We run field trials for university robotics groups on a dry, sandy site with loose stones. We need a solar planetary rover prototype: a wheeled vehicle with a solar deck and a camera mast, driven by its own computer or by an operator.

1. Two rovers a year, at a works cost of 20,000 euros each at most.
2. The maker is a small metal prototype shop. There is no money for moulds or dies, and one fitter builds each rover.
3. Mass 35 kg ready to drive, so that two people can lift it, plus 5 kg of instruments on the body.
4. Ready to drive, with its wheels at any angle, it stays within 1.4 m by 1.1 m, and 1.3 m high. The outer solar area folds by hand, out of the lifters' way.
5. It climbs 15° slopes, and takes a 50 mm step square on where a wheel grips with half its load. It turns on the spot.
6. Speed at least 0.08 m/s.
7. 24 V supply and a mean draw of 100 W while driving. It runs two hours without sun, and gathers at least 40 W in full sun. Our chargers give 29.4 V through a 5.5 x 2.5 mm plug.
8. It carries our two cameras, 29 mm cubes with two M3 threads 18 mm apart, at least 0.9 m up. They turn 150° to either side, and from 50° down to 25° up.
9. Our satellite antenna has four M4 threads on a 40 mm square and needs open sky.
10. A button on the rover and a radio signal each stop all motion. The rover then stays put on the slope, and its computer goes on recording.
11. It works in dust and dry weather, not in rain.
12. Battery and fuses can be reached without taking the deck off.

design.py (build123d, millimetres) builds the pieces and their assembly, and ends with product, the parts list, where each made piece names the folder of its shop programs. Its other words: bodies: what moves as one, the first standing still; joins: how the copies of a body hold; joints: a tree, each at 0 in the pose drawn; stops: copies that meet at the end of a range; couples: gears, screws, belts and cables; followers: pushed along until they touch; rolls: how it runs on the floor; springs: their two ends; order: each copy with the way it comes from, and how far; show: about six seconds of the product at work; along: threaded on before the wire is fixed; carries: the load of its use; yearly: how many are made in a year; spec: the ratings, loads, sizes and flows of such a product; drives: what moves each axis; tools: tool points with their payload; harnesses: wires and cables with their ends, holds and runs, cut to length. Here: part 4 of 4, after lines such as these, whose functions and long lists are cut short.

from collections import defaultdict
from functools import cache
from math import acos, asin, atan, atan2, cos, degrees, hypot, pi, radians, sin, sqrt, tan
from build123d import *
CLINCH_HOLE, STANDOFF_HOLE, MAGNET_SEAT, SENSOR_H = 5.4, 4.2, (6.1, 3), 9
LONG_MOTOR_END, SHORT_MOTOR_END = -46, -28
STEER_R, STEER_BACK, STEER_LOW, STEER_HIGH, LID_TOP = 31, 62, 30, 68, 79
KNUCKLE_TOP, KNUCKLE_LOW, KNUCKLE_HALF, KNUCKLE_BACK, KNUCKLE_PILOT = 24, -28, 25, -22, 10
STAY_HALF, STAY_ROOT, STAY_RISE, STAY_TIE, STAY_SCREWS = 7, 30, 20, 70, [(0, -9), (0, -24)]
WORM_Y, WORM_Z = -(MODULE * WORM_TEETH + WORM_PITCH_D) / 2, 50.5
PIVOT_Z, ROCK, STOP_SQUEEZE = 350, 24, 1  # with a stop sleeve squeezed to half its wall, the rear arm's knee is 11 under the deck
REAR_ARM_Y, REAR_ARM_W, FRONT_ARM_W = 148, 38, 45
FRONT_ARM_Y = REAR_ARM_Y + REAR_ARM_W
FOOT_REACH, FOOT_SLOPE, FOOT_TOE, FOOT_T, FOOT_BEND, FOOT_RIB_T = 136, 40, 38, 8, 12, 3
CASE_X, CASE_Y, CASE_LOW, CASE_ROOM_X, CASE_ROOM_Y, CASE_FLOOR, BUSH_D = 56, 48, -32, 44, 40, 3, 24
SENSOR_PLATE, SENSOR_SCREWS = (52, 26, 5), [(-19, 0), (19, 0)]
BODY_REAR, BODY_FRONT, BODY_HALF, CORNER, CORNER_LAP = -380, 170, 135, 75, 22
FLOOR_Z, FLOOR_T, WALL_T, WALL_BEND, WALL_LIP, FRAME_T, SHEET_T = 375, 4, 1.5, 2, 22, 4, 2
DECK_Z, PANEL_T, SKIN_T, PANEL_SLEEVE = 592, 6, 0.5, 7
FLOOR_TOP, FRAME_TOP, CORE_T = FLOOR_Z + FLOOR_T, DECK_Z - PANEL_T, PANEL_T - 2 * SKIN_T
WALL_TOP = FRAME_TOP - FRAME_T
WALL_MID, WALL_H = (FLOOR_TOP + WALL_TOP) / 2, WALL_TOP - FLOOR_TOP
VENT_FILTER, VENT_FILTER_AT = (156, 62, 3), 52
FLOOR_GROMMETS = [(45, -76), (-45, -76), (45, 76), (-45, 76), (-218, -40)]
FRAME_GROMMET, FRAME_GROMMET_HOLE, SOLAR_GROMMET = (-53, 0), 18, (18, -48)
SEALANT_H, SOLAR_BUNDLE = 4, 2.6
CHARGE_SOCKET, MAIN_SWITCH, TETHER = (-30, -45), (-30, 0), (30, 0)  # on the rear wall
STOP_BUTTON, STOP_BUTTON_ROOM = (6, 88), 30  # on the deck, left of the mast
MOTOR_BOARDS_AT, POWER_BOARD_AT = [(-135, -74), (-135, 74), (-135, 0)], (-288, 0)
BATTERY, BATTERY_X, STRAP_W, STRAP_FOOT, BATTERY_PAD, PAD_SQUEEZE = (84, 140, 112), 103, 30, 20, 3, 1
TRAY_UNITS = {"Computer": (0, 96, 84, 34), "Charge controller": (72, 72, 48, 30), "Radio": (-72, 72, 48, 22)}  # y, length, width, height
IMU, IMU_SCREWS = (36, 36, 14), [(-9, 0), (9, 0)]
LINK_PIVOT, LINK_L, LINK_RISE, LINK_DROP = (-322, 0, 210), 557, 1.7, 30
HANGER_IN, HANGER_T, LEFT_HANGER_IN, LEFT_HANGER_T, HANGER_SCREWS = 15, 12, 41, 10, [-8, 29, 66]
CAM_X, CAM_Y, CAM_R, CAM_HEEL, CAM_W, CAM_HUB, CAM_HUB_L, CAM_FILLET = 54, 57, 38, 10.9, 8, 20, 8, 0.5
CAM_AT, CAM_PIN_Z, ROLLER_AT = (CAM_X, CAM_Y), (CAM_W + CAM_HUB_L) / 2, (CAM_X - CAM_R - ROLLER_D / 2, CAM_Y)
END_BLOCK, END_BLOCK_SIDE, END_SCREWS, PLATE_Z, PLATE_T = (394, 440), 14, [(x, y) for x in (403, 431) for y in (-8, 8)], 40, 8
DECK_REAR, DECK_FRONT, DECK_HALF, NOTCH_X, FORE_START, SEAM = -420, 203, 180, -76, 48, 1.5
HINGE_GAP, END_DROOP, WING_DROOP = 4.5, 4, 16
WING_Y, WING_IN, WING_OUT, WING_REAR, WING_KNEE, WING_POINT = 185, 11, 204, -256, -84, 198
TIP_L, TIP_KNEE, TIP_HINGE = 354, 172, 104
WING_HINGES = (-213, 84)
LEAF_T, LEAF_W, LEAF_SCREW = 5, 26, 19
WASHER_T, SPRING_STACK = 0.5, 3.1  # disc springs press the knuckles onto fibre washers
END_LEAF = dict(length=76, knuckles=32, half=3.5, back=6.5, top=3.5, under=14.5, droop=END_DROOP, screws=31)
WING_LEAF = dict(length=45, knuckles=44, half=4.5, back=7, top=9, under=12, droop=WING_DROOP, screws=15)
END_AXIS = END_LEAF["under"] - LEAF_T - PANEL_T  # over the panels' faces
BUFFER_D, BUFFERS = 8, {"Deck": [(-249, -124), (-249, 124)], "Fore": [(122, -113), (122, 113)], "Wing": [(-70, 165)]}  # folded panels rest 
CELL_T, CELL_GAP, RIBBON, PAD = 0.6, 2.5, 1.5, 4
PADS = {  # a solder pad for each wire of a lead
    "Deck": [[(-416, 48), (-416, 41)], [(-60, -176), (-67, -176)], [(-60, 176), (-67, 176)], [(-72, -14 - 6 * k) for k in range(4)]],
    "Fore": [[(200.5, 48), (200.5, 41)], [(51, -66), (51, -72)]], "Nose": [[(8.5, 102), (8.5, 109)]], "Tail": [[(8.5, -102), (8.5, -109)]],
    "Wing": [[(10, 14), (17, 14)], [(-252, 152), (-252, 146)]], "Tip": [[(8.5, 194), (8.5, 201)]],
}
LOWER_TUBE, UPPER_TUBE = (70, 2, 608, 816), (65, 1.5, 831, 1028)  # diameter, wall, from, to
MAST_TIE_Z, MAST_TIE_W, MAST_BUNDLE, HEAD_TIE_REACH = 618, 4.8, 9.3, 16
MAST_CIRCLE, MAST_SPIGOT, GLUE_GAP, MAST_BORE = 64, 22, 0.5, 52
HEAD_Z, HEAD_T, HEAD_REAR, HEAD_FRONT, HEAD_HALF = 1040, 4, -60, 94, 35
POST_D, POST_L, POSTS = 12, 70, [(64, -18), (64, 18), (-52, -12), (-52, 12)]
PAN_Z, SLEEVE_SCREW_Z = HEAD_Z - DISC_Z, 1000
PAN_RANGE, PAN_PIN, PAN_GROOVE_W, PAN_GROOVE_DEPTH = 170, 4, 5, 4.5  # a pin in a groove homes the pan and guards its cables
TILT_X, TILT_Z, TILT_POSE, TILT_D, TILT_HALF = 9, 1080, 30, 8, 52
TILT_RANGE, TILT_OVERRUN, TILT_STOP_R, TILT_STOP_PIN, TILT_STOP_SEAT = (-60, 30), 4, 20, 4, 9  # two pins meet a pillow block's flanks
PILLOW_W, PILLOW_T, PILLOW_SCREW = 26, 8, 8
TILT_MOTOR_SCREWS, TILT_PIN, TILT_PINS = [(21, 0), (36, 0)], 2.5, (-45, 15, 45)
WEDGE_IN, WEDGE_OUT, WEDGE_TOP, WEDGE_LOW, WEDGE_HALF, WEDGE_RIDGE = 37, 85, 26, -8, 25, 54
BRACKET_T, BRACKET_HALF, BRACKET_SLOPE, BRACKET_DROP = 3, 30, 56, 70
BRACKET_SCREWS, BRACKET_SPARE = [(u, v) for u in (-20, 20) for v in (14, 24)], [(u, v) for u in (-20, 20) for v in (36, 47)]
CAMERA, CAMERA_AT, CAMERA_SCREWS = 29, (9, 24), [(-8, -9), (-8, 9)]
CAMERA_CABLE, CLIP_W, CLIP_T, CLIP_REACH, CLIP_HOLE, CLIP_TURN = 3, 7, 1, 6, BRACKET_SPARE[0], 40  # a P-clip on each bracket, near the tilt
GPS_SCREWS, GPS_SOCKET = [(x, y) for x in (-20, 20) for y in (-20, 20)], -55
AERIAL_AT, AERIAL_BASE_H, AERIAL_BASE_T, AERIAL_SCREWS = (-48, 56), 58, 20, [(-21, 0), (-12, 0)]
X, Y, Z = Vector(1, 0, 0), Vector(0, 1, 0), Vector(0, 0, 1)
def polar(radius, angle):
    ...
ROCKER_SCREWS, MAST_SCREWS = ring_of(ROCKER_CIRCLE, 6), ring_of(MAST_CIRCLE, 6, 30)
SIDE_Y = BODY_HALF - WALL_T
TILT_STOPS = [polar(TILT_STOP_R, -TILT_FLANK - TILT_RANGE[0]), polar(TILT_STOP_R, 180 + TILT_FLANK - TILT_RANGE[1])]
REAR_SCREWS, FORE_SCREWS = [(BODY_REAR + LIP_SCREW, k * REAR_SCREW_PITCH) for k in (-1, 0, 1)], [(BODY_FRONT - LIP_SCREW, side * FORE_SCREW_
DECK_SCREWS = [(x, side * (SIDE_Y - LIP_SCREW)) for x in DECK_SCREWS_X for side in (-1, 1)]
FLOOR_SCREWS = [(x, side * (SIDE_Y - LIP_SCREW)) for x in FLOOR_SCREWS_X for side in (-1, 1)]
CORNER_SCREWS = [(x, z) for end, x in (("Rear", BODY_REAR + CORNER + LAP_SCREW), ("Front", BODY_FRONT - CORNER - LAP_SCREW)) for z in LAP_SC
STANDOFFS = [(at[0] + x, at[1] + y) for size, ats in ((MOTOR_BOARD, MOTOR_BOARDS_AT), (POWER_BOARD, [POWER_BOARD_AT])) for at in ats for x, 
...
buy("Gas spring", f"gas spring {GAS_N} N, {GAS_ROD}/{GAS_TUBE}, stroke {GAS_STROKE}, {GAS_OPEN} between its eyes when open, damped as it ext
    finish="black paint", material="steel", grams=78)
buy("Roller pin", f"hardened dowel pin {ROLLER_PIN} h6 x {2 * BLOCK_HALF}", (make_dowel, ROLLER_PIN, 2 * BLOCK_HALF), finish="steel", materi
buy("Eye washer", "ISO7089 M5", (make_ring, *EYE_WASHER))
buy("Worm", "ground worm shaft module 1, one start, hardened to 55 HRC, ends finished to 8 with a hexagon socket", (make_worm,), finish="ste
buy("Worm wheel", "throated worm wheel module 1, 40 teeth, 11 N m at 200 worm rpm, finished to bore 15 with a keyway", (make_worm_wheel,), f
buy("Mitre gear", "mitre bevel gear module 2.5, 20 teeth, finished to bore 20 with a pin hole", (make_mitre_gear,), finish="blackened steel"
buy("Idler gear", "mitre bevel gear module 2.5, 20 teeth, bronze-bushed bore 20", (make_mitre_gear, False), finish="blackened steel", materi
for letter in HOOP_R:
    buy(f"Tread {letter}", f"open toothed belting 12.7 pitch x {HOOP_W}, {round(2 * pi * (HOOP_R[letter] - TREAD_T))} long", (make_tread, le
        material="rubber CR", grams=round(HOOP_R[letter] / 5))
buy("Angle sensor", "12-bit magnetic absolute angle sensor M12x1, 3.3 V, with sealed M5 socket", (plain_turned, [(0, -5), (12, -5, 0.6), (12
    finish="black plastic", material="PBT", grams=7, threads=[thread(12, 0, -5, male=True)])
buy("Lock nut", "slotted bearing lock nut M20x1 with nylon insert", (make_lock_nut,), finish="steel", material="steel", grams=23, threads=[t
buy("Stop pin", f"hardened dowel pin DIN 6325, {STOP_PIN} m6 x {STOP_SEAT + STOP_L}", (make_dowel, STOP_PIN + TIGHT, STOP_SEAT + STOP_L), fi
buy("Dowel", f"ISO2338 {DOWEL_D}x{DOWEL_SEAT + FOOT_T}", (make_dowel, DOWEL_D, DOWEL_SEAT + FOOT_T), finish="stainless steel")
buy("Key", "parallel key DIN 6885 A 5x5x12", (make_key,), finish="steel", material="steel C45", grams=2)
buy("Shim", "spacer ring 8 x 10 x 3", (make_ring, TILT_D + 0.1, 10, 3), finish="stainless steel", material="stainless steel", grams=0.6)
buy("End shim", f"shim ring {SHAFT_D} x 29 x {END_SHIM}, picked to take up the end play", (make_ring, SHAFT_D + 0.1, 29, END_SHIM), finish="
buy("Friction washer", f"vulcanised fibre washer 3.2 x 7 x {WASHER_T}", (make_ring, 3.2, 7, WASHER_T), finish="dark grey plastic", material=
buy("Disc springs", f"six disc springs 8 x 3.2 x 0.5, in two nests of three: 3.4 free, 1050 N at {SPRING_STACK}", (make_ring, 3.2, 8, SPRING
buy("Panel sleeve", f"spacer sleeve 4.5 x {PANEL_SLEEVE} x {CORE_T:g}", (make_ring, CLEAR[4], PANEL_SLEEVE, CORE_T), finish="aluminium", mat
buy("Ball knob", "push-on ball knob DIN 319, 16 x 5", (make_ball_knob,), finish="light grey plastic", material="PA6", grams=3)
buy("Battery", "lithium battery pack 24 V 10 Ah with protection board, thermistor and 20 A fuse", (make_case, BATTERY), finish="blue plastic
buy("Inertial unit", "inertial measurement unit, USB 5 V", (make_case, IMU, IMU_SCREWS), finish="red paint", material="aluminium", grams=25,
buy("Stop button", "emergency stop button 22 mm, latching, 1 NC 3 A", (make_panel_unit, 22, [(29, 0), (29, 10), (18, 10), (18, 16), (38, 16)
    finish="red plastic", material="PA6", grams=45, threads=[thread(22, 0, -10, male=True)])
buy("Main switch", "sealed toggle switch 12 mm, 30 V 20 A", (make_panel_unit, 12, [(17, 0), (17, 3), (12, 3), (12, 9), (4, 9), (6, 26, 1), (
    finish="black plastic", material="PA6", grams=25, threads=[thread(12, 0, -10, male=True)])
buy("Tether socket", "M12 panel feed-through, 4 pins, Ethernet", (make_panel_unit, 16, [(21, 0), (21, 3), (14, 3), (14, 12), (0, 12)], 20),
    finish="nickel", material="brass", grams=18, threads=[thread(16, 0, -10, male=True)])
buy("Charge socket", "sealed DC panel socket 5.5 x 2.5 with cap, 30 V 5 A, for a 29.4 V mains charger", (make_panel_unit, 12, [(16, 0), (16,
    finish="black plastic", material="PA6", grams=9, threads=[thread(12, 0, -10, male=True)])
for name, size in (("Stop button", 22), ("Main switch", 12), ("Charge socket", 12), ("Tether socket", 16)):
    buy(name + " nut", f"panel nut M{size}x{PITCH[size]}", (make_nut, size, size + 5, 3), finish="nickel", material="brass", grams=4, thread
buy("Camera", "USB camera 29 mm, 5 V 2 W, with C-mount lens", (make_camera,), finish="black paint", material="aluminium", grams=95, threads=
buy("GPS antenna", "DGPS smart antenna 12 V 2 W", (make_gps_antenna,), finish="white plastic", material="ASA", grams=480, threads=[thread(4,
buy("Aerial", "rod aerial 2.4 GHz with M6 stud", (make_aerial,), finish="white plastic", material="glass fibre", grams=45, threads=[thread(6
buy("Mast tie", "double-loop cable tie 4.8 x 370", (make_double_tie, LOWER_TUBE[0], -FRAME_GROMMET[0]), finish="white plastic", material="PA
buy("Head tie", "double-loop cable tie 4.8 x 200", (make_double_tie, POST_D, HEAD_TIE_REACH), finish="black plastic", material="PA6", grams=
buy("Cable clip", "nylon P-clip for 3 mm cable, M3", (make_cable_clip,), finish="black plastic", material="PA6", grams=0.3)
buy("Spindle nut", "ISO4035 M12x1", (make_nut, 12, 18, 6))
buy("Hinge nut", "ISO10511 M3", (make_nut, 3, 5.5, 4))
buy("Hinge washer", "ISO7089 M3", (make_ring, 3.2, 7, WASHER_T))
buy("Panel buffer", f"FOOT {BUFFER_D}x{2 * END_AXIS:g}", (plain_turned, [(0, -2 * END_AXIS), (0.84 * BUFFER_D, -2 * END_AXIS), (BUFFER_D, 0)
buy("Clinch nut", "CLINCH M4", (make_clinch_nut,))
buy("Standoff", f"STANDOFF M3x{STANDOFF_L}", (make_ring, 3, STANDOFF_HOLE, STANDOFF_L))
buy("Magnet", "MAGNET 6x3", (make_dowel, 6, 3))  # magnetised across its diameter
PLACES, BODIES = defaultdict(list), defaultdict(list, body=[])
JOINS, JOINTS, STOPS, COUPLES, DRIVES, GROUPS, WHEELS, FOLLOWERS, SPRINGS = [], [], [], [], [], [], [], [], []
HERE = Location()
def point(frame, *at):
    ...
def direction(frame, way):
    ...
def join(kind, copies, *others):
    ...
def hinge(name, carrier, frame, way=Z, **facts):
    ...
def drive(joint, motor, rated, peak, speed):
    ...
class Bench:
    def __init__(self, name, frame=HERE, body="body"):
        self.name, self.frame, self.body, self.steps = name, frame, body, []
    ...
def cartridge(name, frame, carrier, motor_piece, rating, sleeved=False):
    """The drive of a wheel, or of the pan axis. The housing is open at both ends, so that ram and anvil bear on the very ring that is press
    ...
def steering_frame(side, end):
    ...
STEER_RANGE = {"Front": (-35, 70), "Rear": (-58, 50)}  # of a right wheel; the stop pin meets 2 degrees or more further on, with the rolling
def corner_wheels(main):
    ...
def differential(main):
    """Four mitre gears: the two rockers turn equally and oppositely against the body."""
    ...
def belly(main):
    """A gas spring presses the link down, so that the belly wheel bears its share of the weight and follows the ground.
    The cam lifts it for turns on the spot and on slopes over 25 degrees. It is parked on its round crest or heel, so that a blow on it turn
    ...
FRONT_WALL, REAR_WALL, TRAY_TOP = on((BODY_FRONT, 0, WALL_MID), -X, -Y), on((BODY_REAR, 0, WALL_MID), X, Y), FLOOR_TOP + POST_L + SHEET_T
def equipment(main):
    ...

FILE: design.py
def side_walls(main):
    for side, hand in HANDS.items():
        bench = Bench(f"{hand} wall".lower())
        sheet = bench.put(f"{hand} wall", on((0, side * SIDE_Y, WALL_MID), -Y * side, X * side))
        join("press", bench.several("Clinch nut", level(FLOOR_TOP + WALL_T), [at for at in FLOOR_SCREWS if side * at[1] > 0], 5), sheet)
        join("press", bench.several("Clinch nut", *beneath(WALL_TOP - WALL_T, [at for at in DECK_SCREWS if side * at[1] > 0]), 5), sheet)
        join("press", bench.several("Clinch nut", on((0, side * (SIDE_Y - WALL_T), WALL_MID), -Y * side), [(x, side * z) for x, z in CORNER_SCREWS], 5), sheet)
        main.fit(bench, 210 * Z)
    main.screws("Button", 4, 10, *beneath(FLOOR_Z, FLOOR_SCREWS))


def vented_wall(name, place):
    bench = Bench(name.lower(), place.location)
    sheet = bench.put(name)
    for side in HANDS:
        join("glue", bench.several("Vent filter", bend_planes(*corner_bend(side))[2].offset(WALL_T), [(0, VENT_FILTER_AT)], 10), sheet)
    return bench, sheet


def end_walls(main):
    """They close the body once the top's cables are plugged in. Four screws free each: the front one for the battery, the rear one for the fuses."""
    bench, sheet = vented_wall("Front wall", FRONT_WALL)
    join("glue", bench.put("Battery buffer", Pos(0, FLOOR_TOP + BATTERY_PAD + BATTERY[2] / 2 - WALL_MID, WALL_T), 80 * Z), sheet)
    main.fit(bench, 30 * X)
    bench, _ = vented_wall("Rear wall", REAR_WALL)
    for piece, at in (("Charge socket", CHARGE_SOCKET), ("Main switch", MAIN_SWITCH), ("Tether socket", TETHER)):
        bench.put(piece, Pos(*at) * FLIP, -45 * Z)
        bench.put(piece + " nut", Pos(*at, WALL_T), 40 * Z)
    main.fit(bench, -30 * X)
    for side in HANDS:
        main.screws("Button", 4, 8, on((0, side * BODY_HALF, WALL_MID), Y * side), [(x, -side * z) for x, z in CORNER_SCREWS])

def hinge_pair(bench, name, frame, sizes, carrier):
    """Two leaves on their pin, with 1.3 N m of friction. In frame, X points at the panel that folds, and Z up."""
    up = sizes is END_LEAF
    piece, length = ("End leaf", 40) if up else ("Wing leaf", 55)
    pair, places = Bench(f"{name} hinge {len(PLACES[piece]) // 2 + 1}", frame, carrier), [turn * Plane.XZ.location for turn in (Rot(0, 0, 180), Rot(0, sizes["droop"], 0))]
    reach, across = (sizes["knuckles"] - WASHER_T) / 2, on((0, 0, 0), Y)
    fixed = pair.put(piece, places[0])
    washers = [pair.put("Friction washer", across.offset(way * sizes["knuckles"] / 4 - WASHER_T / 2), 15 * Z) for way in (-1, 1)]
    join("glue", washers, fixed)
    moving = pair.put(piece, places[1], 15 * X, name)
    pair.screws("Cap", 3, length, on((0, -reach, 0), -Y), finish="steel")  # class 12.9
    for small, thickness in (("Hinge washer", WASHER_T), ("Disc springs", SPRING_STACK), ("Hinge nut", 0)):
        pair.put(small, across.offset(reach), 15 * Y)
        reach += thickness
    bench.fit(pair, Vector(direction(frame, X)) * 40)
    seat = on((LEAF_SCREW, SKIN_T - END_AXIS if up else -sizes["under"] - PANEL_T, 0), Y if up else -Y)
    return [fixed, moving], washers[0], [Plane(frame * place * seat.location) for place in places]


def folding_panel(bench, name, carrier, frames, kind, face, flipped, rest=None):
    """Hangs a panel, whose upper face is the XY plane of face, on the hinges in frames. Folded, it lies on the buffers of rest; a wing's leaves meet instead."""
    sizes, travel, screw = (END_LEAF, END_FOLD, 12) if rest else (WING_LEAF, WING_FOLD, 10)
    seats, holes = [], [(0, -sizes["screws"]), (0, sizes["screws"])]
    for frame in frames:
        leaves, washer, (fixed, moving) = hinge_pair(bench, name, frame, sizes, carrier)
        bench.screws("Button", 4, screw, fixed, holes, carrier)
        seats.append(moving)
    bench.fit(laminate(name, kind, face, name, flipped), Vector(direction(frames[0] * Rot(0, sizes["droop"], 0), X)) * 40)
    for seat in seats:
        bench.screws("Button", 4, screw, seat, holes, name)
    hinge(name, carrier, frames[0], -Y, range=[0, travel], holds_by=[washer, leaves[1]])  # the rover drives with all panels open
    STOPS.extend([{"joint": name, "at": 0, "between": leaves}, {"joint": name, "at": travel, "between": [SKINS[name], RESTS[rest][0]] if rest else leaves}])


SKINS, RESTS = {}, {}


def laminate(name, kind, face, body, flipped=False):
    """Skins, core, inserts, sleeves and doubler are bonded with epoxy on a flat table."""
    bench, handed = Bench(name + " laminate", face, body), lambda points: [(x, -y if flipped else y) for x, y in points]
    lying = lambda z, thickness: on((0, 0, z + thickness), -Z) if flipped else level(z)
    lower = bench.put(f"{kind} panel", lying(-PANEL_T, SKIN_T))
    filling = bench.put(f"{kind} core", lying(SKIN_T - PANEL_T, CORE_T), 10 * Z)
    inserts = [bench.put(piece, lying(SKIN_T - PANEL_T, CORE_T).location * place, 10 * Z) for piece, place in PANEL_INSERTS[kind]]
    if kind == "Deck":
        join("glue", bench.several("Panel sleeve", level(SKIN_T - PANEL_T), SLEEVED_SCREWS, 10), filling)
    SKINS[name] = bench.put(f"{kind} panel", lying(-SKIN_T, SKIN_T), 10 * Z)
    join("glue", [filling, *inserts], lower, SKINS[name])
    join("glue", bench.put("Doubler", lying(0, SKIN_T).location * HINGE_ROOTS[kind], 10 * Z), SKINS[name])
    join("glue", bench.put(name.capitalize() + " cells", HERE, 10 * Z), SKINS[name])
    if kind in BUFFERS:
        RESTS[name] = bench.several("Panel buffer", *beneath(0, handed(BUFFERS[kind])), -10)
        join("glue", RESTS[name], SKINS[name])
    return bench


NOSE_HINGE = Pos(DECK_FRONT + HINGE_GAP, 0, DECK_Z + END_AXIS)
TAIL_HINGE = Pos(DECK_REAR - HINGE_GAP, 0, DECK_Z + END_AXIS) * Rot(0, 0, 180)
DROOPED = Rot(0, END_DROOP, 0) * Pos(0, 0, -END_AXIS)
WINGS = {side: Pos(0, side * WING_Y, DECK_Z + WING_LEAF["under"]) * Rot(-side * WING_DROOP, 0, 0) * Pos(0, 0, -WING_LEAF["under"]) for side in HANDS}
TIP_HINGES = {side: WINGS[side] * Pos(WING_REAR - HINGE_GAP, 0, END_AXIS) * Rot(0, 0, 180) for side in HANDS}
END_FOLD, WING_FOLD = 180 + END_DROOP, 123.4


def deck(main):
    folding_panel(main, "nose", "body", [NOSE_HINGE], "Nose", NOSE_HINGE * DROOPED, False, "fore")
    folding_panel(main, "tail", "body", [TAIL_HINGE], "Tail", TAIL_HINGE * DROOPED, False, "deck")
    for side, hand in HANDS.items():
        wing, tip = f"{hand} wing".lower(), f"{hand} tip".lower()
        frames = [Pos(x, side * WING_Y, DECK_Z + WING_LEAF["under"]) * Rot(0, 0, 90 * side) for x in WING_HINGES]
        folding_panel(main, wing, "body", frames, "Wing", WINGS[side], side < 0)
        folding_panel(main, tip, wing, [TIP_HINGES[side] * Pos(0, -side * TIP_HINGE)], "Tip", TIP_HINGES[side] * DROOPED, side > 0, wing)


TILT = Pos(TILT_X, 0, TILT_Z) * Rot(0, TILT_POSE, 0)
HEAD_TIE = Pos(*POSTS[2], HEAD_Z + HEAD_T) * Rot(0, 0, -20)
CAMERAS, CLIPS = {}, {}


def head(bench):
    low, high = HEAD_Z + HEAD_T, HEAD_Z + HEAD_T + POST_L
    base = Bench("head base", body="pan")
    base.put("Lower head plate", level(HEAD_Z))
    rings = []
    for side in HANDS:
        face = on((TILT_X, side * (HEAD_HALF - 1), TILT_Z), Y * side, -X * side)
        rings.append(base.bearing("688", face.offset(-5), Y * 10 * side, "tilt", base.put("Pillow block", face.offset(-PILLOW_T), 10 * Z))[0])
    across = TILT * on((0, 0, 0), Y, -X).location
    motor = base.step([base.copy("Tilt motor", level(low)), base.copy("Tilt motor shaft", across, "tilt")], 60 * Z)
    base.screws("Sunk", 3, 10, *beneath(HEAD_Z, PILLOW_SCREWS + TILT_MOTOR_SCREWS))
    bench.fit(base, 20 * Z)
    bench.screws("Cap", 5, 10, level(low), PAN_SCREWS, "pan")
    shaft = bench.put("Tilt shaft", across, 95 * Y, "tilt")
    join("glue", rings, shaft)
    bench.pin(TILT_PIN, 16, Plane(across * on((0, 8, TILT_PINS[1]), Y).location), shaft, "tilt")
    for side, hand in HANDS.items():
        frame = TILT * on((0, 0, 0), Y * side, -X * side).location
        bench.put("Shim", frame * Pos(0, 0, WEDGE_IN - 3), Y * 25 * side, "tilt")
        eye = Bench(f"{hand} eye".lower(), frame, "tilt")
        wedge = eye.put("Tilt wedge")
        for at in TILT_STOPS if hand == "Right" else ():
            eye.pin(TILT_STOP_PIN, 16, on((*at, WEDGE_IN + TILT_STOP_SEAT - 16), -Z), wedge)
        eye.put(f"{hand} camera bracket", WEDGE_FACE, WEDGE_FACE.z_dir * 10)
        eye.screws("Cap", 3, 8, WEDGE_FACE.offset(BRACKET_T), BRACKET_SCREWS)
        seat = WEDGE_FACE.location * bend_planes(*BRACKET_BEND)[2].location * Pos(side * CAMERA_AT[0], CAMERA_AT[1]) * Rot(0, 0, 90 - 90 * side)
        CAMERAS[side] = eye.put("Camera", seat * Pos(0, 0, BRACKET_T), 10 * Z), frame * seat * Pos(0, 0, BRACKET_T)
        eye.screws("Cap", 3, 8, Plane(seat * Rot(180, 0, 0)), CAMERA_SCREWS)
        seat = WEDGE_FACE.location * Pos(side * CLIP_HOLE[0], CLIP_HOLE[1], BRACKET_T) * Rot(0, 0, 90 + side * (90 - CLIP_TURN))
        CLIPS[side] = eye.put("Cable clip", seat, WEDGE_FACE.z_dir * 10), frame * seat
        eye.screws("Cap", 3, 10, Plane(seat).offset(2 * CLIP_T))
        bench.fit(eye, Y * 25 * side)
        bench.pin(TILT_PIN, 16, Plane(frame * on((0, WEDGE_LOW, TILT_PINS[-1]), -Y).location), shaft, "tilt")
    crown = Bench("head crown", body="pan")
    crown.put("Upper head plate", level(high))
    posts = crown.several("Post", level(low), POSTS, -10)
    crown.screws("Sunk", 4, 12, level(high + HEAD_T), POSTS)
    crown.put("GPS antenna", level(high + HEAD_T), 20 * Z)
    crown.screws("Button", 4, 10, *beneath(high, GPS_SCREWS))
    bench.fit(crown, 80 * Z)
    bench.screws("Button", 4, 12, *beneath(HEAD_Z, POSTS), "pan")
    join("tie", bench.put("Head tie", HEAD_TIE, body="pan", in_place="tied"), posts[2])
    hinge("pan", "body", Pos(0, 0, HEAD_Z), range=[-PAN_RANGE, PAN_RANGE])
    hinge("tilt", "pan", TILT, -Y, range=[TILT_POSE + limit for limit in TILT_RANGE])
    drive("tilt", motor, 1, 2.5, 30)


def mast():
    bench = Bench("mast")
    base = bench.put("Mast foot")
    lower = bench.put("Lower tube", HERE, 30 * Z)
    collar = bench.put("Mast collar", HERE, 30 * Z)
    join("glue", lower, base, collar)  # epoxy laps
    join("glue", bench.put("Upper tube", HERE, 30 * Z), collar)
    join("tie", bench.put("Mast tie", level(MAST_TIE_Z), in_place="tied"), lower)
    turn = Rot(0, 0, 90)
    bench.fit(cartridge("pan", Pos(0, 0, PAN_Z) * turn, "body", "Short motor", (5, 12, 30), sleeved=True), 140 * Z)
    for seat in sleeve_seats(UPPER_TUBE[0], SLEEVE_SCREW_Z):
        bench.screws("Button", 3, 8, seat)
    head(bench)
    return bench


def top(main):
    bench = Bench("top")
    frame = bench.put("Top frame", level(WALL_TOP))
    grommets = [bench.put(piece, Pos(*at, WALL_TOP), 10 * Z) for piece, at in (("Mast grommet", FRAME_GROMMET), ("Grommet", SOLAR_GROMMET))]
    join("snap", grommets, frame)
    join("snap", bench.put("Aerial grommet", Pos(*AERIAL_AT, WALL_TOP), 10 * Z), frame)
    join("press", bench.several("Clinch nut", *beneath(WALL_TOP, REAR_SCREWS + FORE_SCREWS), 5), frame)
    for name, kind, screws in (("deck", "Cap", REAR_SCREWS), ("fore", "Button", FORE_SCREWS)):
        bench.fit(laminate(name, name.capitalize(), Pos(0, 0, DECK_Z), "body"), 20 * Z)
        bench.screws(kind, 4, 14, level(DECK_Z), screws)
    bench.put("Stop button", Pos(*STOP_BUTTON, FRAME_TOP), 45 * Z)
    bench.put("Stop button nut", on((*STOP_BUTTON, WALL_TOP), -Z), -40 * Z)
    bench.put("Aerial base", on((AERIAL_AT[0], AERIAL_AT[1] + AERIAL_BASE_T / 2, DECK_Z), -Y), 20 * Z)
    bench.screws("Button", 4, 20, on((*AERIAL_AT, WALL_TOP), -Z), AERIAL_SCREWS)
    bench.fit(mast(), 20 * Z)
    bearer = Bench("mast bearer")
    sheet = bearer.put("Mast bearer", on((0, 0, WALL_TOP), -Z))
    for side in HANDS:
        join("press", bearer.several("Clinch nut", on((0, side * (SIDE_Y - WALL_T - SHEET_T), WALL_MID), -Y * side), [(x, side * z) for x, z in BEARER_SCREWS], 5), sheet)
    bench.fit(bearer, -40 * Z)
    bench.screws("Cap", 5, 16, *beneath(WALL_TOP - SHEET_T, MAST_SCREWS))
    bench.put("Aerial", Pos(*AERIAL_AT, DECK_Z + AERIAL_BASE_H), 15 * Z)
    main.fit(bench, [150 * X, 45 * Z])  # it slides back along the walls' lips
    main.screws("Button", 4, 16, level(DECK_Z), DECK_SCREWS)
    for side in HANDS:
        main.screws("Button", 4, 8, on((0, side * SIDE_Y, WALL_MID), Y * side), [(x, -side * z) for x, z in BEARER_SCREWS])
    for piece, at, grommet in zip(("Mast sealant", "Solar sealant"), (FRAME_GROMMET, SOLAR_GROMMET), grommets):  # once the cables are through
        join("glue", main.put(piece, Pos(*at, WALL_TOP), in_place="poured"), grommet)


def rover():
    main = Bench("rover")
    floor = main.put("Floor", level(FLOOR_Z))
    join("press", main.several("Standoff", level(FLOOR_Z), STANDOFFS, -20), floor)
    join("snap", main.several("Grommet", level(FLOOR_Z), FLOOR_GROMMETS, 10), floor)
    for stage in (differential, belly, equipment, side_walls, top, end_walls, deck, corner_wheels):
        stage(main)
    return GROUPS + main.steps


ORDER = rover()


# ======== Wiring
# Rails: BAT 24 V from the pack (20 A fuse), charged through F2 (4 A) by the charge controller from two chains of solar cells (38 V and 40 V, 0.6 A each), or from the charge socket (2 A);
#   +24V behind F1 (15 A) and the main switch: 9.5 A with every drive at its rating, 13.3 A with every bridge at its limit;
#   +24M1..3 (5 A each) behind relays K1 and K2 in series and a soft start; their coils hang on COIL (0.09 A), behind stop button and radio stop;
#   OPEN is 1.2 to 1.7 V when both have dropped, 2.2 to 3.2 V if K1 sticks and 0 if K2 does, and the controllers measure it;
#   +24L (1 A), which a stop leaves on, for the motor boards' +5V and +3V3: controllers, encoders and angle sensors; +12V (2 A) for the computer, +12R (1 A) for the radio.
# Right and left motor board: J1 front corner, J2 rear corner (wheel motor, steering motor, both encoders, steering angle).
# Middle motor board: J1 belly harness (belly wheel, lift, link angle, rocker angle), J2 mast harness (pan, tilt, the tilt's home switch).
# Every motor has an H-bridge limited to 1.03 A, the tilt's to 0.49 A. None has a friction brake; a relay on each board shorts the wheel motors whenever COIL is off.
# Cameras, GPS, inertial unit, radio and tether end on the computer. Outside the body, the plugs of motors and sensors are screw-locked, and seal on their cables' jackets.

HARNESSES = []
FIRST_MOTOR, SECOND_MOTOR, OWN_ANGLE, OTHER_ANGLE, HOME_SWITCH = (3, 11, 4, 12, 1, 9), (5, 13, 6, 14, 2, 10), (7, 15, 8), (7, 15, 16), (15, 16)  # pins of a port
CABLE_D = {(2, 0.25): 4.2, (3, 0.08): 3, (4, 0.14): 3.9, (4, 0.34): 5.2, (6, 0.08): 3.8, (6, 0.14): 4.5, (8, 0.14): 4.9}  # cores and mm2: over the jacket
WALL_INSIDE, RUN_Z, PAN_JOINT = SIDE_Y - WALL_T, 432, [-2, 0, 548]


def port_nets(port):
    """Pins of a motor board's port: two motors, their encoders, an angle input, and an input for a second angle or a switch."""
    i, j = 2 * port - 1, 2 * port
    rows = [f"M{i}A", f"M{j}A", "+5V", f"A{i}", "+5V", f"A{j}", "+3V3", f"ANG{port}", f"M{i}B", f"M{j}B", "GND", f"B{i}", "GND", f"B{j}", "GND", f"AUX{port}"]
    return dict(enumerate(rows, 1))


def cable(a, b, area, sort, cores):
    return {"kind": f"{len(cores)}x{area} {sort} cable", "d": CABLE_D[len(cores), area], "from": a, "to": b, "cores": cores}


def port_cores(port, pins, amps=0):
    """To an angle sensor; with amps, to an encoder and its motor."""
    colours = ("red", "black", "yellow", "white", "brown", "blue", "grey", "green")
    return [[port_nets(port)[pin], str(pin), str(k), colour, amps if k in (5, 6) else 0.03] for k, (pin, colour) in enumerate(zip(pins, colours), 1)]


def port_cable(port, to, pins, amps=0, area=0.08, jacket="black"):
    return cable("port", to, area, jacket + " robot", port_cores(port, pins, amps))


def straight_cable(a, b, area, sort, *cores, first=1):
    return cable(a, b, area, sort, [[net, str(k), str(k), *kind] for k, (net, *kind) in enumerate(cores, first)])


def pin_to_pin(a, b, *cores):
    return [[net, f"{a}.{k}", f"{b}.{k}", *kind] for k, (net, *kind) in enumerate(cores, 1)]


def socket(copy, by, at, out, row, frame=HERE, **more):
    return {"on": copy, "by": by, "at": point(frame, *at), "out": direction(frame, out), "row": direction(frame, row), **more}


def header(board, ref, **more):
    return {"board": board, "ref": ref, "keyed": "by labels on plug and board", **more}


def hold(at, along, frame=HERE, **how):
    return {"at": point(frame, *at), "along": direction(frame, Vector(along).normalized()), **how}


def harness(name, after, ends, holds, runs, **conductors):
    HARNESSES.append({"name": name, "after": after, "ends": ends, "holds": holds, "runs": runs, **conductors})


def bundled(*via):
    return {"via": list(via), "cover": "ties"}


def corner_harness(side, end, number):
    """Down through the floor, in a loop to the rocker, along its arm, and under the foot into the wheel's cage; the wheel motor's cable hangs in a loop from the arm to its stay."""
    front, frame, hand = end == "Front", steering_frame(side, end), HANDS[side]
    port, arm, way = 1 if front else 2, f"{hand} {end.lower()} arm-1", 1 if front else -1
    at, near, axle = lambda x, y, z: [x, side * y, z], lambda *p: point(frame, *p), frame * AXLE.location
    ends = {"port": header(f"Motor board-{1 + (side > 0)}", f"J{port}", fitted_in_place=True),
            "wheel": socket(f"Wheel motor-{number}", "M8 6", (0, 0, LONG_MOTOR_END), -Z, X, axle),
            "steer": socket(f"Steering motor-{number}", "M8 6", (-86, WORM_Y - 10.9, WORM_Z), -Y, Z, frame, exit=direction(frame, X)),
            "angle": socket(f"Angle sensor-{number + 1}", "M5 3", (*polar(9, 250), LID_TOP + SENSOR_H / 2), Vector(polar(1, 250)), Z, frame)}
    holds = {"floor": hold(at(45 * way, 76, FLOOR_Z + FLOOR_T / 2), -Z, by=f"Grommet-{number}"),
             "stay": hold((0, 1, KNUCKLE_BACK - STAY_TIE * cos(radians(STAY_RISE))), Z.rotate(Axis.X, STAY_RISE / 2), axle, tie=f"Lead stay-{number}")}
    holds["ankle"] = hold((4 * side * front, 72, -FOOT_T - 3.4), (0.4 * side * front, 1, 0), frame * FOOT_FACE.location, tie=f"{hand} {end.lower()} foot-1")
    if front:
        holds |= {name: hold(at(x, FRONT_ARM_Y - 4.6, z), (1, 0, slope), tie=arm) for name, x, z, slope in (("hip", 184, 290, -0.1), ("knee", 255, 288, 0.1))}
        holds["shin"] = hold(at(365, FRONT_ARM_Y - 4.6, 305), X, tie=arm)
        holds["tray"] = hold(at(-15, 76, TRAY_TOP - SHEET_T - 4.3), X, by="tape", on="Tray-1")
        inside = ["port", 100, "tray", 108, "floor"]
        outside = ["floor", 235, at(50, 90, 322), at(105, 150, 298), "hip", 72, "knee", 113, "shin"]
        down = [["shin", 150, at(410, 158, 290), at(432, 170, 250), "ankle"], ["shin", 290, at(425, 140, 280), at(445, 135, 210), at(447, 190, 180), "stay"]]
    else:
        holds |= {name: hold(at(x, REAR_ARM_Y + 6, z), (-1, 0, 0.135), tie=arm) for name, x, z in (("hip", -115, 325), ("knee", -255, 345))}
        holds["shin"] = hold(at(-405, REAR_ARM_Y - 4.6, 315), (-0.5, 0, -1), tie=arm)
        inside = ["port", 102, at(-68, 70, 425), "floor"]
        outside = ["floor", 170, at(-46, 86, 320), at(-70, 135, 310), "hip", 143, "knee", 172, at(-345, 138, 352), "shin"]
        down = [["shin", 138, at(-425, 130, 268), at(-433, 152, 242), "ankle"], ["shin", 265, at(-430, 115, 260), at(-440, 90, 205), at(-435, 150, 176), "stay"]]
    runs = [inside, bundled(*outside), *down, ["stay", 12, "wheel"], ["ankle", 124, near(-25, -72, 38), "steer"],
            ["ankle", 172, near(-18, -74, 38), near(-44, -68, 52), near(-28, -60, 78), "angle"]]
    harness(f"{hand} {end.lower()} corner", "@tray", ends, holds, runs,
            cables=[port_cable(port, "wheel", FIRST_MOTOR, 1, 0.14, "brown"), port_cable(port, "steer", SECOND_MOTOR, 0.5, jacket="brown"), port_cable(port, "angle", OWN_ANGLE, jacket="red")])


def belly_harness():
    (x, _, z), face = LINK_PIVOT, -HANGER_IN - HANGER_T
    ends = {"port": header("Motor board-3", "J1", fitted_in_place=True),
            "wheel": socket("Short motor-1", "M8 6", (x + LINK_L - 14, -85, z), -X, Y),
            "lift": socket("Lift motor-1", "M8 6", (x + CAM_AT[0] + 20, face - 20, z + CAM_Y), X, Y),
            "link": socket("Angle sensor-6", "M5 3", (x + 9, face - SENSOR_H / 2, z), X, Z),
            "rocker": socket("Angle sensor-1", "M5 3", (-CASE_X - SENSOR_PLATE[2] - SENSOR_H, 0, PIVOT_Z), -X, Z)}
    holds = {"floor": hold((*FLOOR_GROMMETS[4], FLOOR_Z + FLOOR_T / 2), -Z, by="Grommet-5"),
             "hanger": hold((x + 80, face + HANGER_T / 2, 320), -Z, tie="Right hanger-1"),
             "under": hold((-150, -15, FLOOR_Z - 1.5), X, by="tape", on="Floor-1"),
             "root": hold((x + 140, -12.5, z), X, tie="Link tube-1"),
             "tube": hold((x + 290, -12.5, z), X, tie="Link tube-1"),
             "plate": hold((x + 452, -PLATE_Z - PLATE_T - 2.5, z), X, tie="Wheel plate-1")}
    runs = [["port", 185, [-115, -25, 432], [-195, -38, 428], "floor", 70, "hanger"],
            ["hanger", 215, [-241, -22, 240], [-235, -20, 190], "root", 151, "tube", 172, [70, -50, z], "plate", 76, "wheel"],
            ["hanger", 112, [-222, -28, 298], [-199, -42, 281], "lift"], ["hanger", 148, [-237, -30, 240], [-262, -31, 214], "link"],
            ["hanger", 170, [-228, -18, 296], [-205, -16, 335], "under", 66, "rocker"]]
    harness("Belly", "Motor board-1", ends, holds, runs,
            cables=[port_cable(1, "wheel", FIRST_MOTOR, 0.6), port_cable(1, "lift", SECOND_MOTOR, 0.7), port_cable(1, "link", OWN_ANGLE), port_cable(1, "rocker", OTHER_ANGLE)])


def unit_top(name, by, x, y=0, **more):
    middle, _, _, height = TRAY_UNITS[name]
    return socket(name + "-1", by, (x, middle + y, TRAY_TOP + height), Z, X, **more)


def unit_back(name, by, y=0, **more):
    middle, length, _, height = TRAY_UNITS[name]
    return socket(name + "-1", by, (-length / 2, middle + y, TRAY_TOP + height / 2), -X, Z, **more)


def mast_harness():
    """The black bundle down the back of the mast winds half round it as the head pans."""
    ends = {"port": header("Motor board-3", "J2", fitted_in_place=True),
            "pan": {"by": "JST SM 6", "at": PAN_JOINT, "out": [0, 0, -1], "row": [0, 1, 0], "mates": "Pan lead.joint"},
            "tilt": socket("Tilt motor-1", "M8 8", (-7, 0, TILT_Z), -X, Y),
            "gps": socket("GPS antenna-1", "M8 4", (GPS_SOCKET, 0, HEAD_Z + 2 * HEAD_T + POST_L + 12), -X, Y, exit=[0, 0, -1]),
            "serial": unit_top("Computer", "JST XH 4", -34, fitted_in_place=True)}
    holds = {"head": hold((-HEAD_TIE_REACH, 0, MAST_TIE_W / 2), Z, HEAD_TIE, by="Head tie-1"),
             "foot": hold((*FRAME_GROMMET, MAST_TIE_Z + MAST_TIE_W / 2), Z, by="Mast tie-1"),
             "seal": hold((*FRAME_GROMMET, WALL_TOP + SEALANT_H / 2), Z, by="Mast sealant-1"),
             "fork": hold((*FRAME_GROMMET, 566), Z),
             "branch": hold((-84, 12, 470), Z)}
    # It is tied at foot and head only, with slack for the whole pan
    runs = [bundled("fork", 18, "seal", 36.5, "foot", 470, [-18, -52, 760], [-8, -78, 880], [-45, -45, 970], "head"), ["port", 64, "branch", 106, "fork"],
            ["branch", 125, [-70, 6, 510], [-10, 0, 522], "pan"], ["fork", 86, "serial"], ["head", 54, "tilt"], ["head", 80, "gps"]]
    cables = [{"kind": "4x0.14 screened robot cable", "d": 4.4, "from": "serial", "to": "gps",
               "cores": [["+12V", "1", "1", "brown", 0.2], ["TX", "2", "2", "white", 0.01], ["GND", "3", "3", "blue", 0.2], ["RX", "4", "4", "black", 0.01]]}]
    for side, (camera, frame) in CAMERAS.items():
        eye, host, clip = (f"{HANDS[side]} {place}".lower() for place in ("eye", "usb", "clip"))
        holds[clip] = hold((CLIP_REACH, 0, CLIP_T + CAMERA_CABLE / 2), Y, CLIPS[side][1], by=CLIPS[side][0])
        ends |= {eye: socket(camera, "micro USB", (-CAMERA / 2, 0, CAMERA / 2), -X, Z, frame, exit=direction(TILT, Z)), host: unit_top("Computer", "USB-C", -34, side * 18)}
        runs += [["fork", 73, host], ["head", 160, [-72, side * 20, 1098], [-48, side * 58, 1124], clip, 53, eye]]
        cables.append({"kind": "black USB robot cable", "d": CAMERA_CABLE, "from": host, "to": eye, "amps": 0.4})
    harness("Mast", "@top", ends, holds, runs, cables=[*cables, port_cable(2, "tilt", SECOND_MOTOR + HOME_SWITCH, 0.2, 0.14), port_cable(2, "pan", FIRST_MOTOR, 0.6)])


def pan_harness():
    """It lies in the empty mast, and is long enough to be plugged before the cartridge goes in."""
    ends = {"joint": {"by": "JST SM 6", "at": PAN_JOINT, "out": [0, 0, 1], "row": [0, 1, 0], "mates": "Mast.pan"},
            "motor": socket("Short motor-2", "M8 6", (0, 0, PAN_Z + SHORT_MOTOR_END), -Z, X)}
    coil = [[*polar(21, 180 + 60 * k), 628 + 9.5 * k] for k in range(1, 23)]
    harness("Pan lead", "Upper tube-1", ends, {"bore": hold((2 - MAST_BORE / 2, 0, 596), Z, by="tape", on="Mast foot-1")},
            [["joint", 50, "bore", 560, *coil, "motor"]],
            cables=[straight_cable("joint", "motor", 0.08, "black robot", *[(net, colour, amps) for net, _, _, colour, amps in port_cores(2, FIRST_MOTOR, 0.6)])])


def power_harnesses():
    board, can = "Power board-1", [("CANH", "yellow", 0.05), ("CANL", "green", 0.05)]
    pair = lambda net, size, amps: [(net, size + " red", amps), ("GND", size + " black", amps)]
    harness("Battery", "@left wall", {"pack": socket("Battery-1", "XT60", (72, 50, FLOOR_TOP + BATTERY_PAD + BATTERY[2]), Z, Y), "board": header(board, "J1")},
            {"a": hold((-20, WALL_INSIDE - 4.6, 520), X, by="tape", on="Left wall-1"), "b": hold((-170, WALL_INSIDE - 4.6, 490), (1, 0, 0.3), by="tape", on="Left wall-1")},
            [["pack", 150, [55, 85, 534], "a", 155, "b", 158, "board"]], wires=pin_to_pin("board", "pack", *pair("BAT", "AWG12 silicone", 13.3)[::-1]))
    harness("Charger", "@left wall", {"unit": unit_back("Charge controller", "pluggable 3.81 2"), "board": header(board, "J2")},
            {"a": hold((-175, WALL_INSIDE - 2.5, 450), X, by="tape", on="Left wall-1")}, [["unit", 148, "a", 150, "board"]],
            wires=pin_to_pin("board", "unit", *pair("CHG", "AWG18 silicone", 3)))
    harness("Radio", "@left wall", {"unit": unit_back("Radio", "JST XH 4"), "board": header(board, "J4")},
            {"a": hold((-160, 2.5 - WALL_INSIDE, 460), X, by="tape", on="Right wall-1")}, [["unit", 142, "a", 150, "board"]],
            cables=[straight_cable("board", "unit", 0.14, "control", ("+12R", "red", 0.3), ("GND", "black", 0.3), ("STOP2", "yellow", 0.09), ("COIL", "orange", 0.09))])
    harness("Computer", "@tray", {"unit": unit_back("Computer", "pluggable 3.81 4", -32), "board": header(board, "J5")}, {}, [["unit", 268, [-230, -40, 462], "board"]],
            cables=[straight_cable("board", "unit", 0.34, "twisted-pair", ("+12V", "red", 1.8), ("GND", "black", 1.8), *can)])
    for k, (x, y) in enumerate(MOTOR_BOARDS_AT, 1):
        harness(f"Motor board link {k}", board, {"from": header(board, f"J{5 + k}"), "to": header(f"Motor board-{k}", "J3")}, {},
                [["from", 105, [x - 87, 0.7 * y, RUN_Z], "to"]], wires=pin_to_pin("from", "to", *pair(f"+24M{k}>+24M", "AWG20 PTFE", 4.2)),
                cables=[straight_cable("from", "to", 0.14, "twisted-pair", *can, ("+24L", "orange", 0.1), ("OPEN", "white", 0.01), ("COIL", "brown", 0.02), ("GND", "black", 0.02), first=3)])
    inner = lambda at, depth: (BODY_REAR + depth, at[0], WALL_MID + at[1])
    harness("Switches", "@top", {"board": header(board, "J3"), "main": socket("Main switch-1", "solder", inner(MAIN_SWITCH, 24), X, Z, pitch=5),
                                 "inlet": socket("Charge socket-1", "solder", inner(CHARGE_SOCKET, 18), X, Z, pitch=5)}, {},
            [["board", 200, [-290, 20, 475], [-305, -25, 485], "main"], ["board", 180, [-290, 20, 445], [-305, -28, 440], "inlet"]],
            wires=[["+24V", "board.1", "main.2", "AWG14 silicone red", 13.3], ["FUSED", "board.2", "main.1", "AWG14 silicone red", 13.3],
                   ["GND", "board.3", "inlet.2", "AWG16 silicone black", 2], ["DCIN", "board.4", "inlet.1", "AWG16 silicone orange", 2]])
    harness("Stop", "@top", {"button": socket("Stop button-1", "solder", (*STOP_BUTTON, FRAME_TOP - 34), -Z, Y, pitch=8), "board": header(board, "J9")},
            {name: hold((x, WALL_INSIDE - 2.2, 545), X, by="tape", on="Left wall-1") for name, x in (("a", -70), ("b", -230))},
            [["button", 125, [-15, 100, 530], "a", 162, "b", 275, [-290, 80, 520], [-305, -35, 470], "board"]],
            cables=[straight_cable("board", "button", 0.25, "control", ("STOP1", "brown", 0.09), ("STOP2", "white", 0.09))])


def data_cable(name, after, kind, d, a, b, *via, **run):
    harness(name, after, {"a": a, "b": b}, {}, [{"via": ["a", *via, "b"], **run}], cables=[{"kind": kind, "d": d, "from": "a", "to": "b", "amps": 0.1}])

def data_harnesses():
    y, z = TETHER[0], WALL_MID + TETHER[1]
    data_cable("Inertial unit", "@tray", "USB cable", 3, socket("Inertial unit-1", "micro USB", (-IMU[0] / 2, 0, FLOOR_TOP + 10), -X, Y), unit_back("Computer", "USB-C", -4),
               125, [-68, 0, 405], [-80, 0, 432], [-92, -2, 455])
    data_cable("Radio data", "@tray", "USB cable", 3, unit_top("Radio", "micro USB", -5), unit_top("Computer", "USB-C", 5, -20), 95, [0, -46, 530])
    data_cable("Aerial", "@top", "coax", 1.8, socket("Aerial-1", "lead", (*AERIAL_AT, DECK_Z + AERIAL_BASE_H - 12), -Z, X), unit_top("Radio", "SMA", 24, fitted_in_place=True),
               284, [*AERIAL_AT, 555], [-25, 42, 524], [22, -45, 532])
    harness("Network", "@left wall", {"a": unit_back("Computer", "RJ45", 30), "b": socket("Tether socket-1", "M12 4", (BODY_REAR + 20, y, z), X, Y)},
            {"tape": hold((-210, WALL_INSIDE - 3, 525), X, by="tape", on="Left wall-1")},  # its loop lets the rear wall be plugged, and laid aside, 200 off
            [["a", 200, "tape", 330, [-285, 95, 540], [-280, 0, 550], [-225, -15, 520], [-240, 28, 488], "b"]], cables=[{"kind": "Cat6", "d": 5.5, "from": "a", "to": "b", "amps": 0.1}])
    data_cable("Tether", "@rear wall", "black Cat6", 5, socket("Tether socket-1", "M12 4", (BODY_REAR - 12, y, z), -X, Y), {"by": "open", "at": [-870, -63, 3], "out": [1, 0, 0]},
               774, [-490, y, 430], [-527, y, 300], [-570, y, 200], [-580, y, 90], [-690, -8, 6], [-780, -60, 3], dressed=True)


def solar_harnesses():
    """Two series chains, each on an input of its own. Two fine wires run along each hinge.
    PVA+ deck PVA1 fore PVA2 nose PVA-: 75 cells. PVB+ right wing PVB1 right tip PVB2 tail PVB3 left wing PVB4 left tip PVB-: 80 cells."""

    def pads(panel, index, out, hand=1):
        """A soldered end, and the tape that relieves it."""
        piece = panel.capitalize() + " cells"
        frame, lands = PLACES[piece][0], [Vector(x, hand * y, CELL_T + 0.6) for x, y in PADS[panel.split()[-1].capitalize()][index]]
        end = socket(piece + "-1", "solder", lands[0], out, Z.cross(out), frame, pins={str(k): point(frame, *land) for k, land in enumerate(lands, 1)})
        return end, hold(lands[0] + 9 * out, out, frame, by="tape", on=SKINS[panel])

    jumpers = {"nose": (pads("fore", 0, Y), pads("nose", 0, -Y), [44], "PVA2", "PVA-"), "tail": (pads("deck", 0, Y), pads("tail", 0, Y), [44], "PVB2", "PVB3")}
    for side, wing, tip, (first, between, last) in ((-1, "right wing", "right tip", ("PVB+", "PVB1", "PVB2")), (1, "left wing", "left tip", ("PVB3", "PVB4", "PVB-"))):
        jumpers[wing] = pads("deck", 1 + (side > 0), X), pads(wing, 0, -X, side), [66, [-28, side * (DECK_HALF - 6), DECK_Z + 2]], first, last
        jumpers[tip] = pads(wing, 1, Y * side, side), pads(tip, 0, Y * side, -side), [38], between, last
    for name, ((a, tape_a), (b, tape_b), loop, plus, minus) in jumpers.items():
        harness(name.capitalize() + " jumper", f"@{name} laminate", {"a": a, "b": b}, {"tape a": tape_a, "tape b": tape_b},
                [["a", 12, "tape a", *loop, "tape b", 12, "b"]], wires=pin_to_pin("a", "b", (plus, "AWG26 PTFE red", 0.6), (minus, "AWG26 PTFE black", 0.6)))
    # The loop at the mast's foot stands behind the fore panel, clear of the folded nose
    harness("Solar lead", "@top", {"deck": pads("deck", 3, X)[0], "fore": pads("fore", 1, -X)[0], "unit": unit_top("Charge controller", "pluggable 3.81 4", 18, fitted_in_place=True)},
            {"frame": hold((*SOLAR_GROMMET, FRAME_TOP), Z, by="glue", on="Grommet-6")},
            [["fore", 115, [36, -66, 612], [30, -58, 636], "frame"], ["deck", 126, [-45, -34, 596], [-12, -54, 602], [8, -54, 608], "frame"], ["frame", 178, [20, -20, 556], [20, 55, 535], "unit"]],
            wires=[[net, a, b, "AWG24 PTFE red", 0.6] for net, a, b in (
                ("PVA+", "unit.1", "deck.1"), ("PVA1", "deck.2", "fore.1"), ("PVA-", "unit.2", "fore.2"), ("PVB+", "unit.3", "deck.3"), ("PVB-", "unit.4", "deck.4"))])


for number, (side, end) in enumerate([(side, end) for side in HANDS for end in STEER_RANGE], 1):
    corner_harness(side, end, number)
for lay in (belly_harness, mast_harness, pan_harness, power_harnesses, data_harnesses, solar_harnesses):
    lay()


@cache
def shape(piece):
    function, *sizes = MODELS[piece]
    return function(*sizes)


def copies(piece):
    return [place * shape(piece) for place in PLACES[piece]]


if __name__ == "__main__":
    assembly = Compound(children=[
        *copies("Floor"),  # Floor
        *copies("Standoff"),  # Standoff
        *copies("Grommet"),  # Grommet
        *copies("Gear case"),  # Gear case
        *copies("Bush"),  # Bush
        *copies("Mitre gear"),  # Mitre gear
        *copies("Idler gear"),  # Idler gear
        *copies("Cross shaft"),  # Cross shaft
        *copies("Pin 6x36"),  # Pin 6x36
        *copies("Magnet"),  # Magnet
        *copies("Sensor plate"),  # Sensor plate
        *copies("Cap screw M3x10"),  # Cap screw M3x10
        *copies("Angle sensor"),  # Angle sensor
        *copies("Cap screw M5x14"),  # Cap screw M5x14
        *copies("Mesh shim"),  # Mesh shim
        *copies("Pivot housing"),  # Pivot housing
        *copies("Bearing 6905 inner"),  # Bearing 6905 inner
        *copies("Bearing 6905 outer"),  # Bearing 6905 outer
        *copies("Pivot seal"),  # Pivot seal
        *copies("Right rear arm"),  # Right rear arm
        *copies("Half shaft"),  # Half shaft
        *copies("Cap screw M5x16"),  # Cap screw M5x16
        *copies("Right front arm"),  # Right front arm
        *copies("Cap screw M6x50"),  # Cap screw M6x50
        *copies("Cap screw M6x25"),  # Cap screw M6x25
        *copies("Stop pin"),  # Stop pin
        *copies("Dowel"),  # Dowel
        *copies("Stop sleeve"),  # Stop sleeve
        *copies("End shim"),  # End shim
        *copies("Steering housing"),  # Steering housing
        *copies("Steering seal"),  # Steering seal
        *copies("Bearing 6902 inner"),  # Bearing 6902 inner
        *copies("Bearing 6902 outer"),  # Bearing 6902 outer
        *copies("Bearing 698 inner"),  # Bearing 698 inner
        *copies("Bearing 698 outer"),  # Bearing 698 outer
        *copies("Knuckle"),  # Knuckle
        *copies("Spindle"),  # Spindle
        *copies("Sunk screw M4x12"),  # Sunk screw M4x12
        *copies("Pin 5x10"),  # Pin 5x10
        *copies("Key"),  # Key
        *copies("Worm wheel"),  # Worm wheel
        *copies("Spindle nut"),  # Spindle nut
        *copies("Steering lid"),  # Steering lid
        *copies("Sunk screw M3x16"),  # Sunk screw M3x16
        *copies("Worm"),  # Worm
        *copies("Steering motor"),  # Steering motor
        *copies("Steering motor shaft"),  # Steering motor shaft
        *copies("Cap screw M3x8"),  # Cap screw M3x8
        *copies("Right front foot"),  # Right front foot
        *copies("Front foot rib"),  # Front foot rib
        *copies("Button screw M4x14"),  # Button screw M4x14
        *copies("Drive housing"),  # Drive housing
        *copies("Bearing spacer"),  # Bearing spacer
        *copies("Sunk screw M4x10"),  # Sunk screw M4x10
        *copies("Bearing 6904 inner"),  # Bearing 6904 inner
        *copies("Bearing 6904 outer"),  # Bearing 6904 outer
        *copies("Hub seal"),  # Hub seal
        *copies("Hub shaft"),  # Hub shaft
        *copies("Bearing sleeve"),  # Bearing sleeve
        *copies("Lock nut"),  # Lock nut
        *copies("Motor ring"),  # Motor ring
        *copies("Wheel motor"),  # Wheel motor
        *copies("Wheel motor shaft"),  # Wheel motor shaft
        *copies("Sunk screw M3x12"),  # Sunk screw M3x12
        *copies("Sunk screw M3x10"),  # Sunk screw M3x10
        *copies("Cap screw M4x12"),  # Cap screw M4x12
        *copies("Lead stay"),  # Lead stay
        *copies("Button screw M3x8"),  # Button screw M3x8
        *copies("Cap screw M5x20"),  # Cap screw M5x20
        *copies("Right rear foot"),  # Right rear foot
        *copies("Rear foot rib"),  # Rear foot rib
        *copies("Left rear arm"),  # Left rear arm
        *copies("Left front arm"),  # Left front arm
        *copies("Left front foot"),  # Left front foot
        *copies("Left rear foot"),  # Left rear foot
        *copies("Keel"),  # Keel
        *copies("Cap screw M5x10"),  # Cap screw M5x10
        *copies("Gear lid"),  # Gear lid
        *copies("Inertial unit"),  # Inertial unit
        *copies("Link block"),  # Link block
        *copies("Link pin"),  # Link pin
        *copies("Cam roller inner"),  # Cam roller inner
        *copies("Cam roller outer"),  # Cam roller outer
        *copies("Roller pin"),  # Roller pin
        *copies("Link tube"),  # Link tube
        *copies("End block"),  # End block
        *copies("Pin 4x26"),  # Pin 4x26
        *copies("Pin 4x32"),  # Pin 4x32
        *copies("Wheel plate"),  # Wheel plate
        *copies("Short motor"),  # Short motor
        *copies("Short motor shaft"),  # Short motor shaft
        *copies("Hoop G"),  # Hoop G
        *copies("Belly rib"),  # Belly rib
        *copies("Hub ring"),  # Hub ring
        *copies("Tread G"),  # Tread G
        *copies("Hub disc"),  # Hub disc
        *copies("Button screw M3x12"),  # Button screw M3x12
        *copies("Right hanger"),  # Right hanger
        *copies("Bearing 6001 inner"),  # Bearing 6001 inner
        *copies("Bearing 6001 outer"),  # Bearing 6001 outer
        *copies("Bearing 6901 inner"),  # Bearing 6901 inner
        *copies("Bearing 6901 outer"),  # Bearing 6901 outer
        *copies("Lift motor"),  # Lift motor
        *copies("Lift motor shaft"),  # Lift motor shaft
        *copies("Sunk screw M4x16"),  # Sunk screw M4x16
        *copies("Cam shaft"),  # Cam shaft
        *copies("Lift cam"),  # Lift cam
        *copies("Pin 3x20"),  # Pin 3x20
        *copies("Hanger spacer"),  # Hanger spacer
        *copies("Left hanger"),  # Left hanger
        *copies("Eye sleeve"),  # Eye sleeve
        *copies("Gas spring"),  # Gas spring
        *copies("Eye washer"),  # Eye washer
        *copies("Cap screw M5x25"),  # Cap screw M5x25
        *copies("Bearing 688 inner"),  # Bearing 688 inner
        *copies("Bearing 688 outer"),  # Bearing 688 outer
        *copies("Feeler"),  # Feeler
        *copies("Ball knob"),  # Ball knob
        *copies("Bumper"),  # Bumper
        *copies("Motor board"),  # Motor board
        *copies("Power board"),  # Power board
        *copies("Battery mat"),  # Battery mat
        *copies("Battery"),  # Battery
        *copies("Battery strap"),  # Battery strap
        *copies("Clinch nut"),  # Clinch nut
        *copies("Battery pad"),  # Battery pad
        *copies("Button screw M4x10"),  # Button screw M4x10
        *copies("Post"),  # Post
        *copies("Button screw M4x12"),  # Button screw M4x12
        *copies("Tray"),  # Tray
        *copies("Computer"),  # Computer
        *copies("Charge controller"),  # Charge controller
        *copies("Radio"),  # Radio
        *copies("Right wall"),  # Right wall
        *copies("Left wall"),  # Left wall
        *copies("Top frame"),  # Top frame
        *copies("Mast grommet"),  # Mast grommet
        *copies("Aerial grommet"),  # Aerial grommet
        *copies("Deck panel"),  # Deck panel
        *copies("Deck core"),  # Deck core
        *copies("End insert"),  # End insert
        *copies("Wing insert"),  # Wing insert
        *copies("Panel sleeve"),  # Panel sleeve
        *copies("Doubler"),  # Doubler
        *copies("Deck cells"),  # Deck cells
        *copies("Panel buffer"),  # Panel buffer
        *copies("Cap screw M4x14"),  # Cap screw M4x14
        *copies("Fore panel"),  # Fore panel
        *copies("Fore core"),  # Fore core
        *copies("Fore insert"),  # Fore insert
        *copies("Fore cells"),  # Fore cells
        *copies("Stop button"),  # Stop button
        *copies("Stop button nut"),  # Stop button nut
        *copies("Aerial base"),  # Aerial base
        *copies("Button screw M4x20"),  # Button screw M4x20
        *copies("Mast foot"),  # Mast foot
        *copies("Lower tube"),  # Lower tube
        *copies("Mast collar"),  # Mast collar
        *copies("Upper tube"),  # Upper tube
        *copies("Mast tie"),  # Mast tie
        *copies("Pan sleeve"),  # Pan sleeve
        *copies("Pin 4x12"),  # Pin 4x12
        *copies("Lower head plate"),  # Lower head plate
        *copies("Pillow block"),  # Pillow block
        *copies("Tilt motor"),  # Tilt motor
        *copies("Tilt motor shaft"),  # Tilt motor shaft
        *copies("Tilt shaft"),  # Tilt shaft
        *copies("Pin 2.5x16"),  # Pin 2.5x16
        *copies("Shim"),  # Shim
        *copies("Tilt wedge"),  # Tilt wedge
        *copies("Pin 4x16"),  # Pin 4x16
        *copies("Right camera bracket"),  # Right camera bracket
        *copies("Camera"),  # Camera
        *copies("Cable clip"),  # Cable clip
        *copies("Left camera bracket"),  # Left camera bracket
        *copies("Upper head plate"),  # Upper head plate
        *copies("GPS antenna"),  # GPS antenna
        *copies("Head tie"),  # Head tie
        *copies("Mast bearer"),  # Mast bearer
        *copies("Aerial"),  # Aerial
        *copies("Button screw M4x16"),  # Button screw M4x16
        *copies("Mast sealant"),  # Mast sealant
        *copies("Solar sealant"),  # Solar sealant
        *copies("Front wall"),  # Front wall
        *copies("Vent filter"),  # Vent filter
        *copies("Battery buffer"),  # Battery buffer
        *copies("Rear wall"),  # Rear wall
        *copies("Charge socket"),  # Charge socket
        *copies("Charge socket nut"),  # Charge socket nut
        *copies("Main switch"),  # Main switch
        *copies("Main switch nut"),  # Main switch nut
        *copies("Tether socket"),  # Tether socket
        *copies("Tether socket nut"),  # Tether socket nut
        *copies("Button screw M4x8"),  # Button screw M4x8
        *copies("End leaf"),  # End leaf
        *copies("Friction washer"),  # Friction washer
        *copies("Cap screw M3x40"),  # Cap screw M3x40
        *copies("Hinge washer"),  # Hinge washer
        *copies("Disc springs"),  # Disc springs
        *copies("Hinge nut"),  # Hinge nut
        *copies("Nose panel"),  # Nose panel
        *copies("Nose core"),  # Nose core
        *copies("Nose cells"),  # Nose cells
        *copies("Tail panel"),  # Tail panel
        *copies("Tail core"),  # Tail core
        *copies("Tail cells"),  # Tail cells
        *copies("Wing leaf"),  # Wing leaf
        *copies("Cap screw M3x55"),  # Cap screw M3x55
        *copies("Wing panel"),  # Wing panel
        *copies("Wing core"),  # Wing core
        *copies("Right wing cells"),  # Right wing cells
        *copies("Tip panel"),  # Tip panel
        *copies("Tip core"),  # Tip core
        *copies("Right tip cells"),  # Right tip cells
        *copies("Left wing cells"),  # Left wing cells
        *copies("Left tip cells"),  # Left tip cells
        *copies("Hoop C"),  # Hoop C
        *copies("Hoop B"),  # Hoop B
        *copies("Hoop A"),  # Hoop A
        *copies("Hoop D"),  # Hoop D
        *copies("Hoop E"),  # Hoop E
        *copies("Hoop F"),  # Hoop F
        *copies("Wheel rib"),  # Wheel rib
        *copies("Tread C"),  # Tread C
        *copies("Tread B"),  # Tread B
        *copies("Tread A"),  # Tread A
        *copies("Tread D"),  # Tread D
        *copies("Tread E"),  # Tread E
        *copies("Tread F"),  # Tread F
    ])

TOE_IN = {f"{hand} {end} steering".lower(): -side * way * 50 for side, hand in HANDS.items() for end, way in (("Front", 1), ("Rear", -1))}
product = {
    "name": "Five-wheel solar rover testbed",
    "yearly": 2,
    "pieces": PIECES,
    "bodies": dict(BODIES),
    "joins": JOINS,
    "joints": JOINTS,
    "stops": STOPS,
    "couples": COUPLES,
    "followers": FOLLOWERS,
    "springs": SPRINGS,
    "drives": DRIVES,
    "rolls": {"along": [1, 0, 0], "wheels": WHEELS},
    "tools": [{"on": "Top frame-1", "at": [-100, 0, DECK_Z], "payload_kg": 5}],  # instruments in and on the body, taken at one point
    "carries": [{"on": ["Top frame-1"], "newtons": 50}],
    "harnesses": HARNESSES,
    "order": ORDER,
    "show": [
        {"move": {"pan": -60, "tilt": 45, "lift cam": 131}, "seconds": 1},
        {"move": {"pan": 0, "tilt": 0, "roll": 400, "belly wheel": 220}, "seconds": 2.5},
        {"move": {**TOE_IN, "lift cam": 0, "pan": 120}, "seconds": 1.5},
        {"move": {**dict.fromkeys(TOE_IN, 0), "pan": 0}, "seconds": 1.5},
    ],
    "spec": {"grams": 35000, "volts": 24, "watts": 100},
}
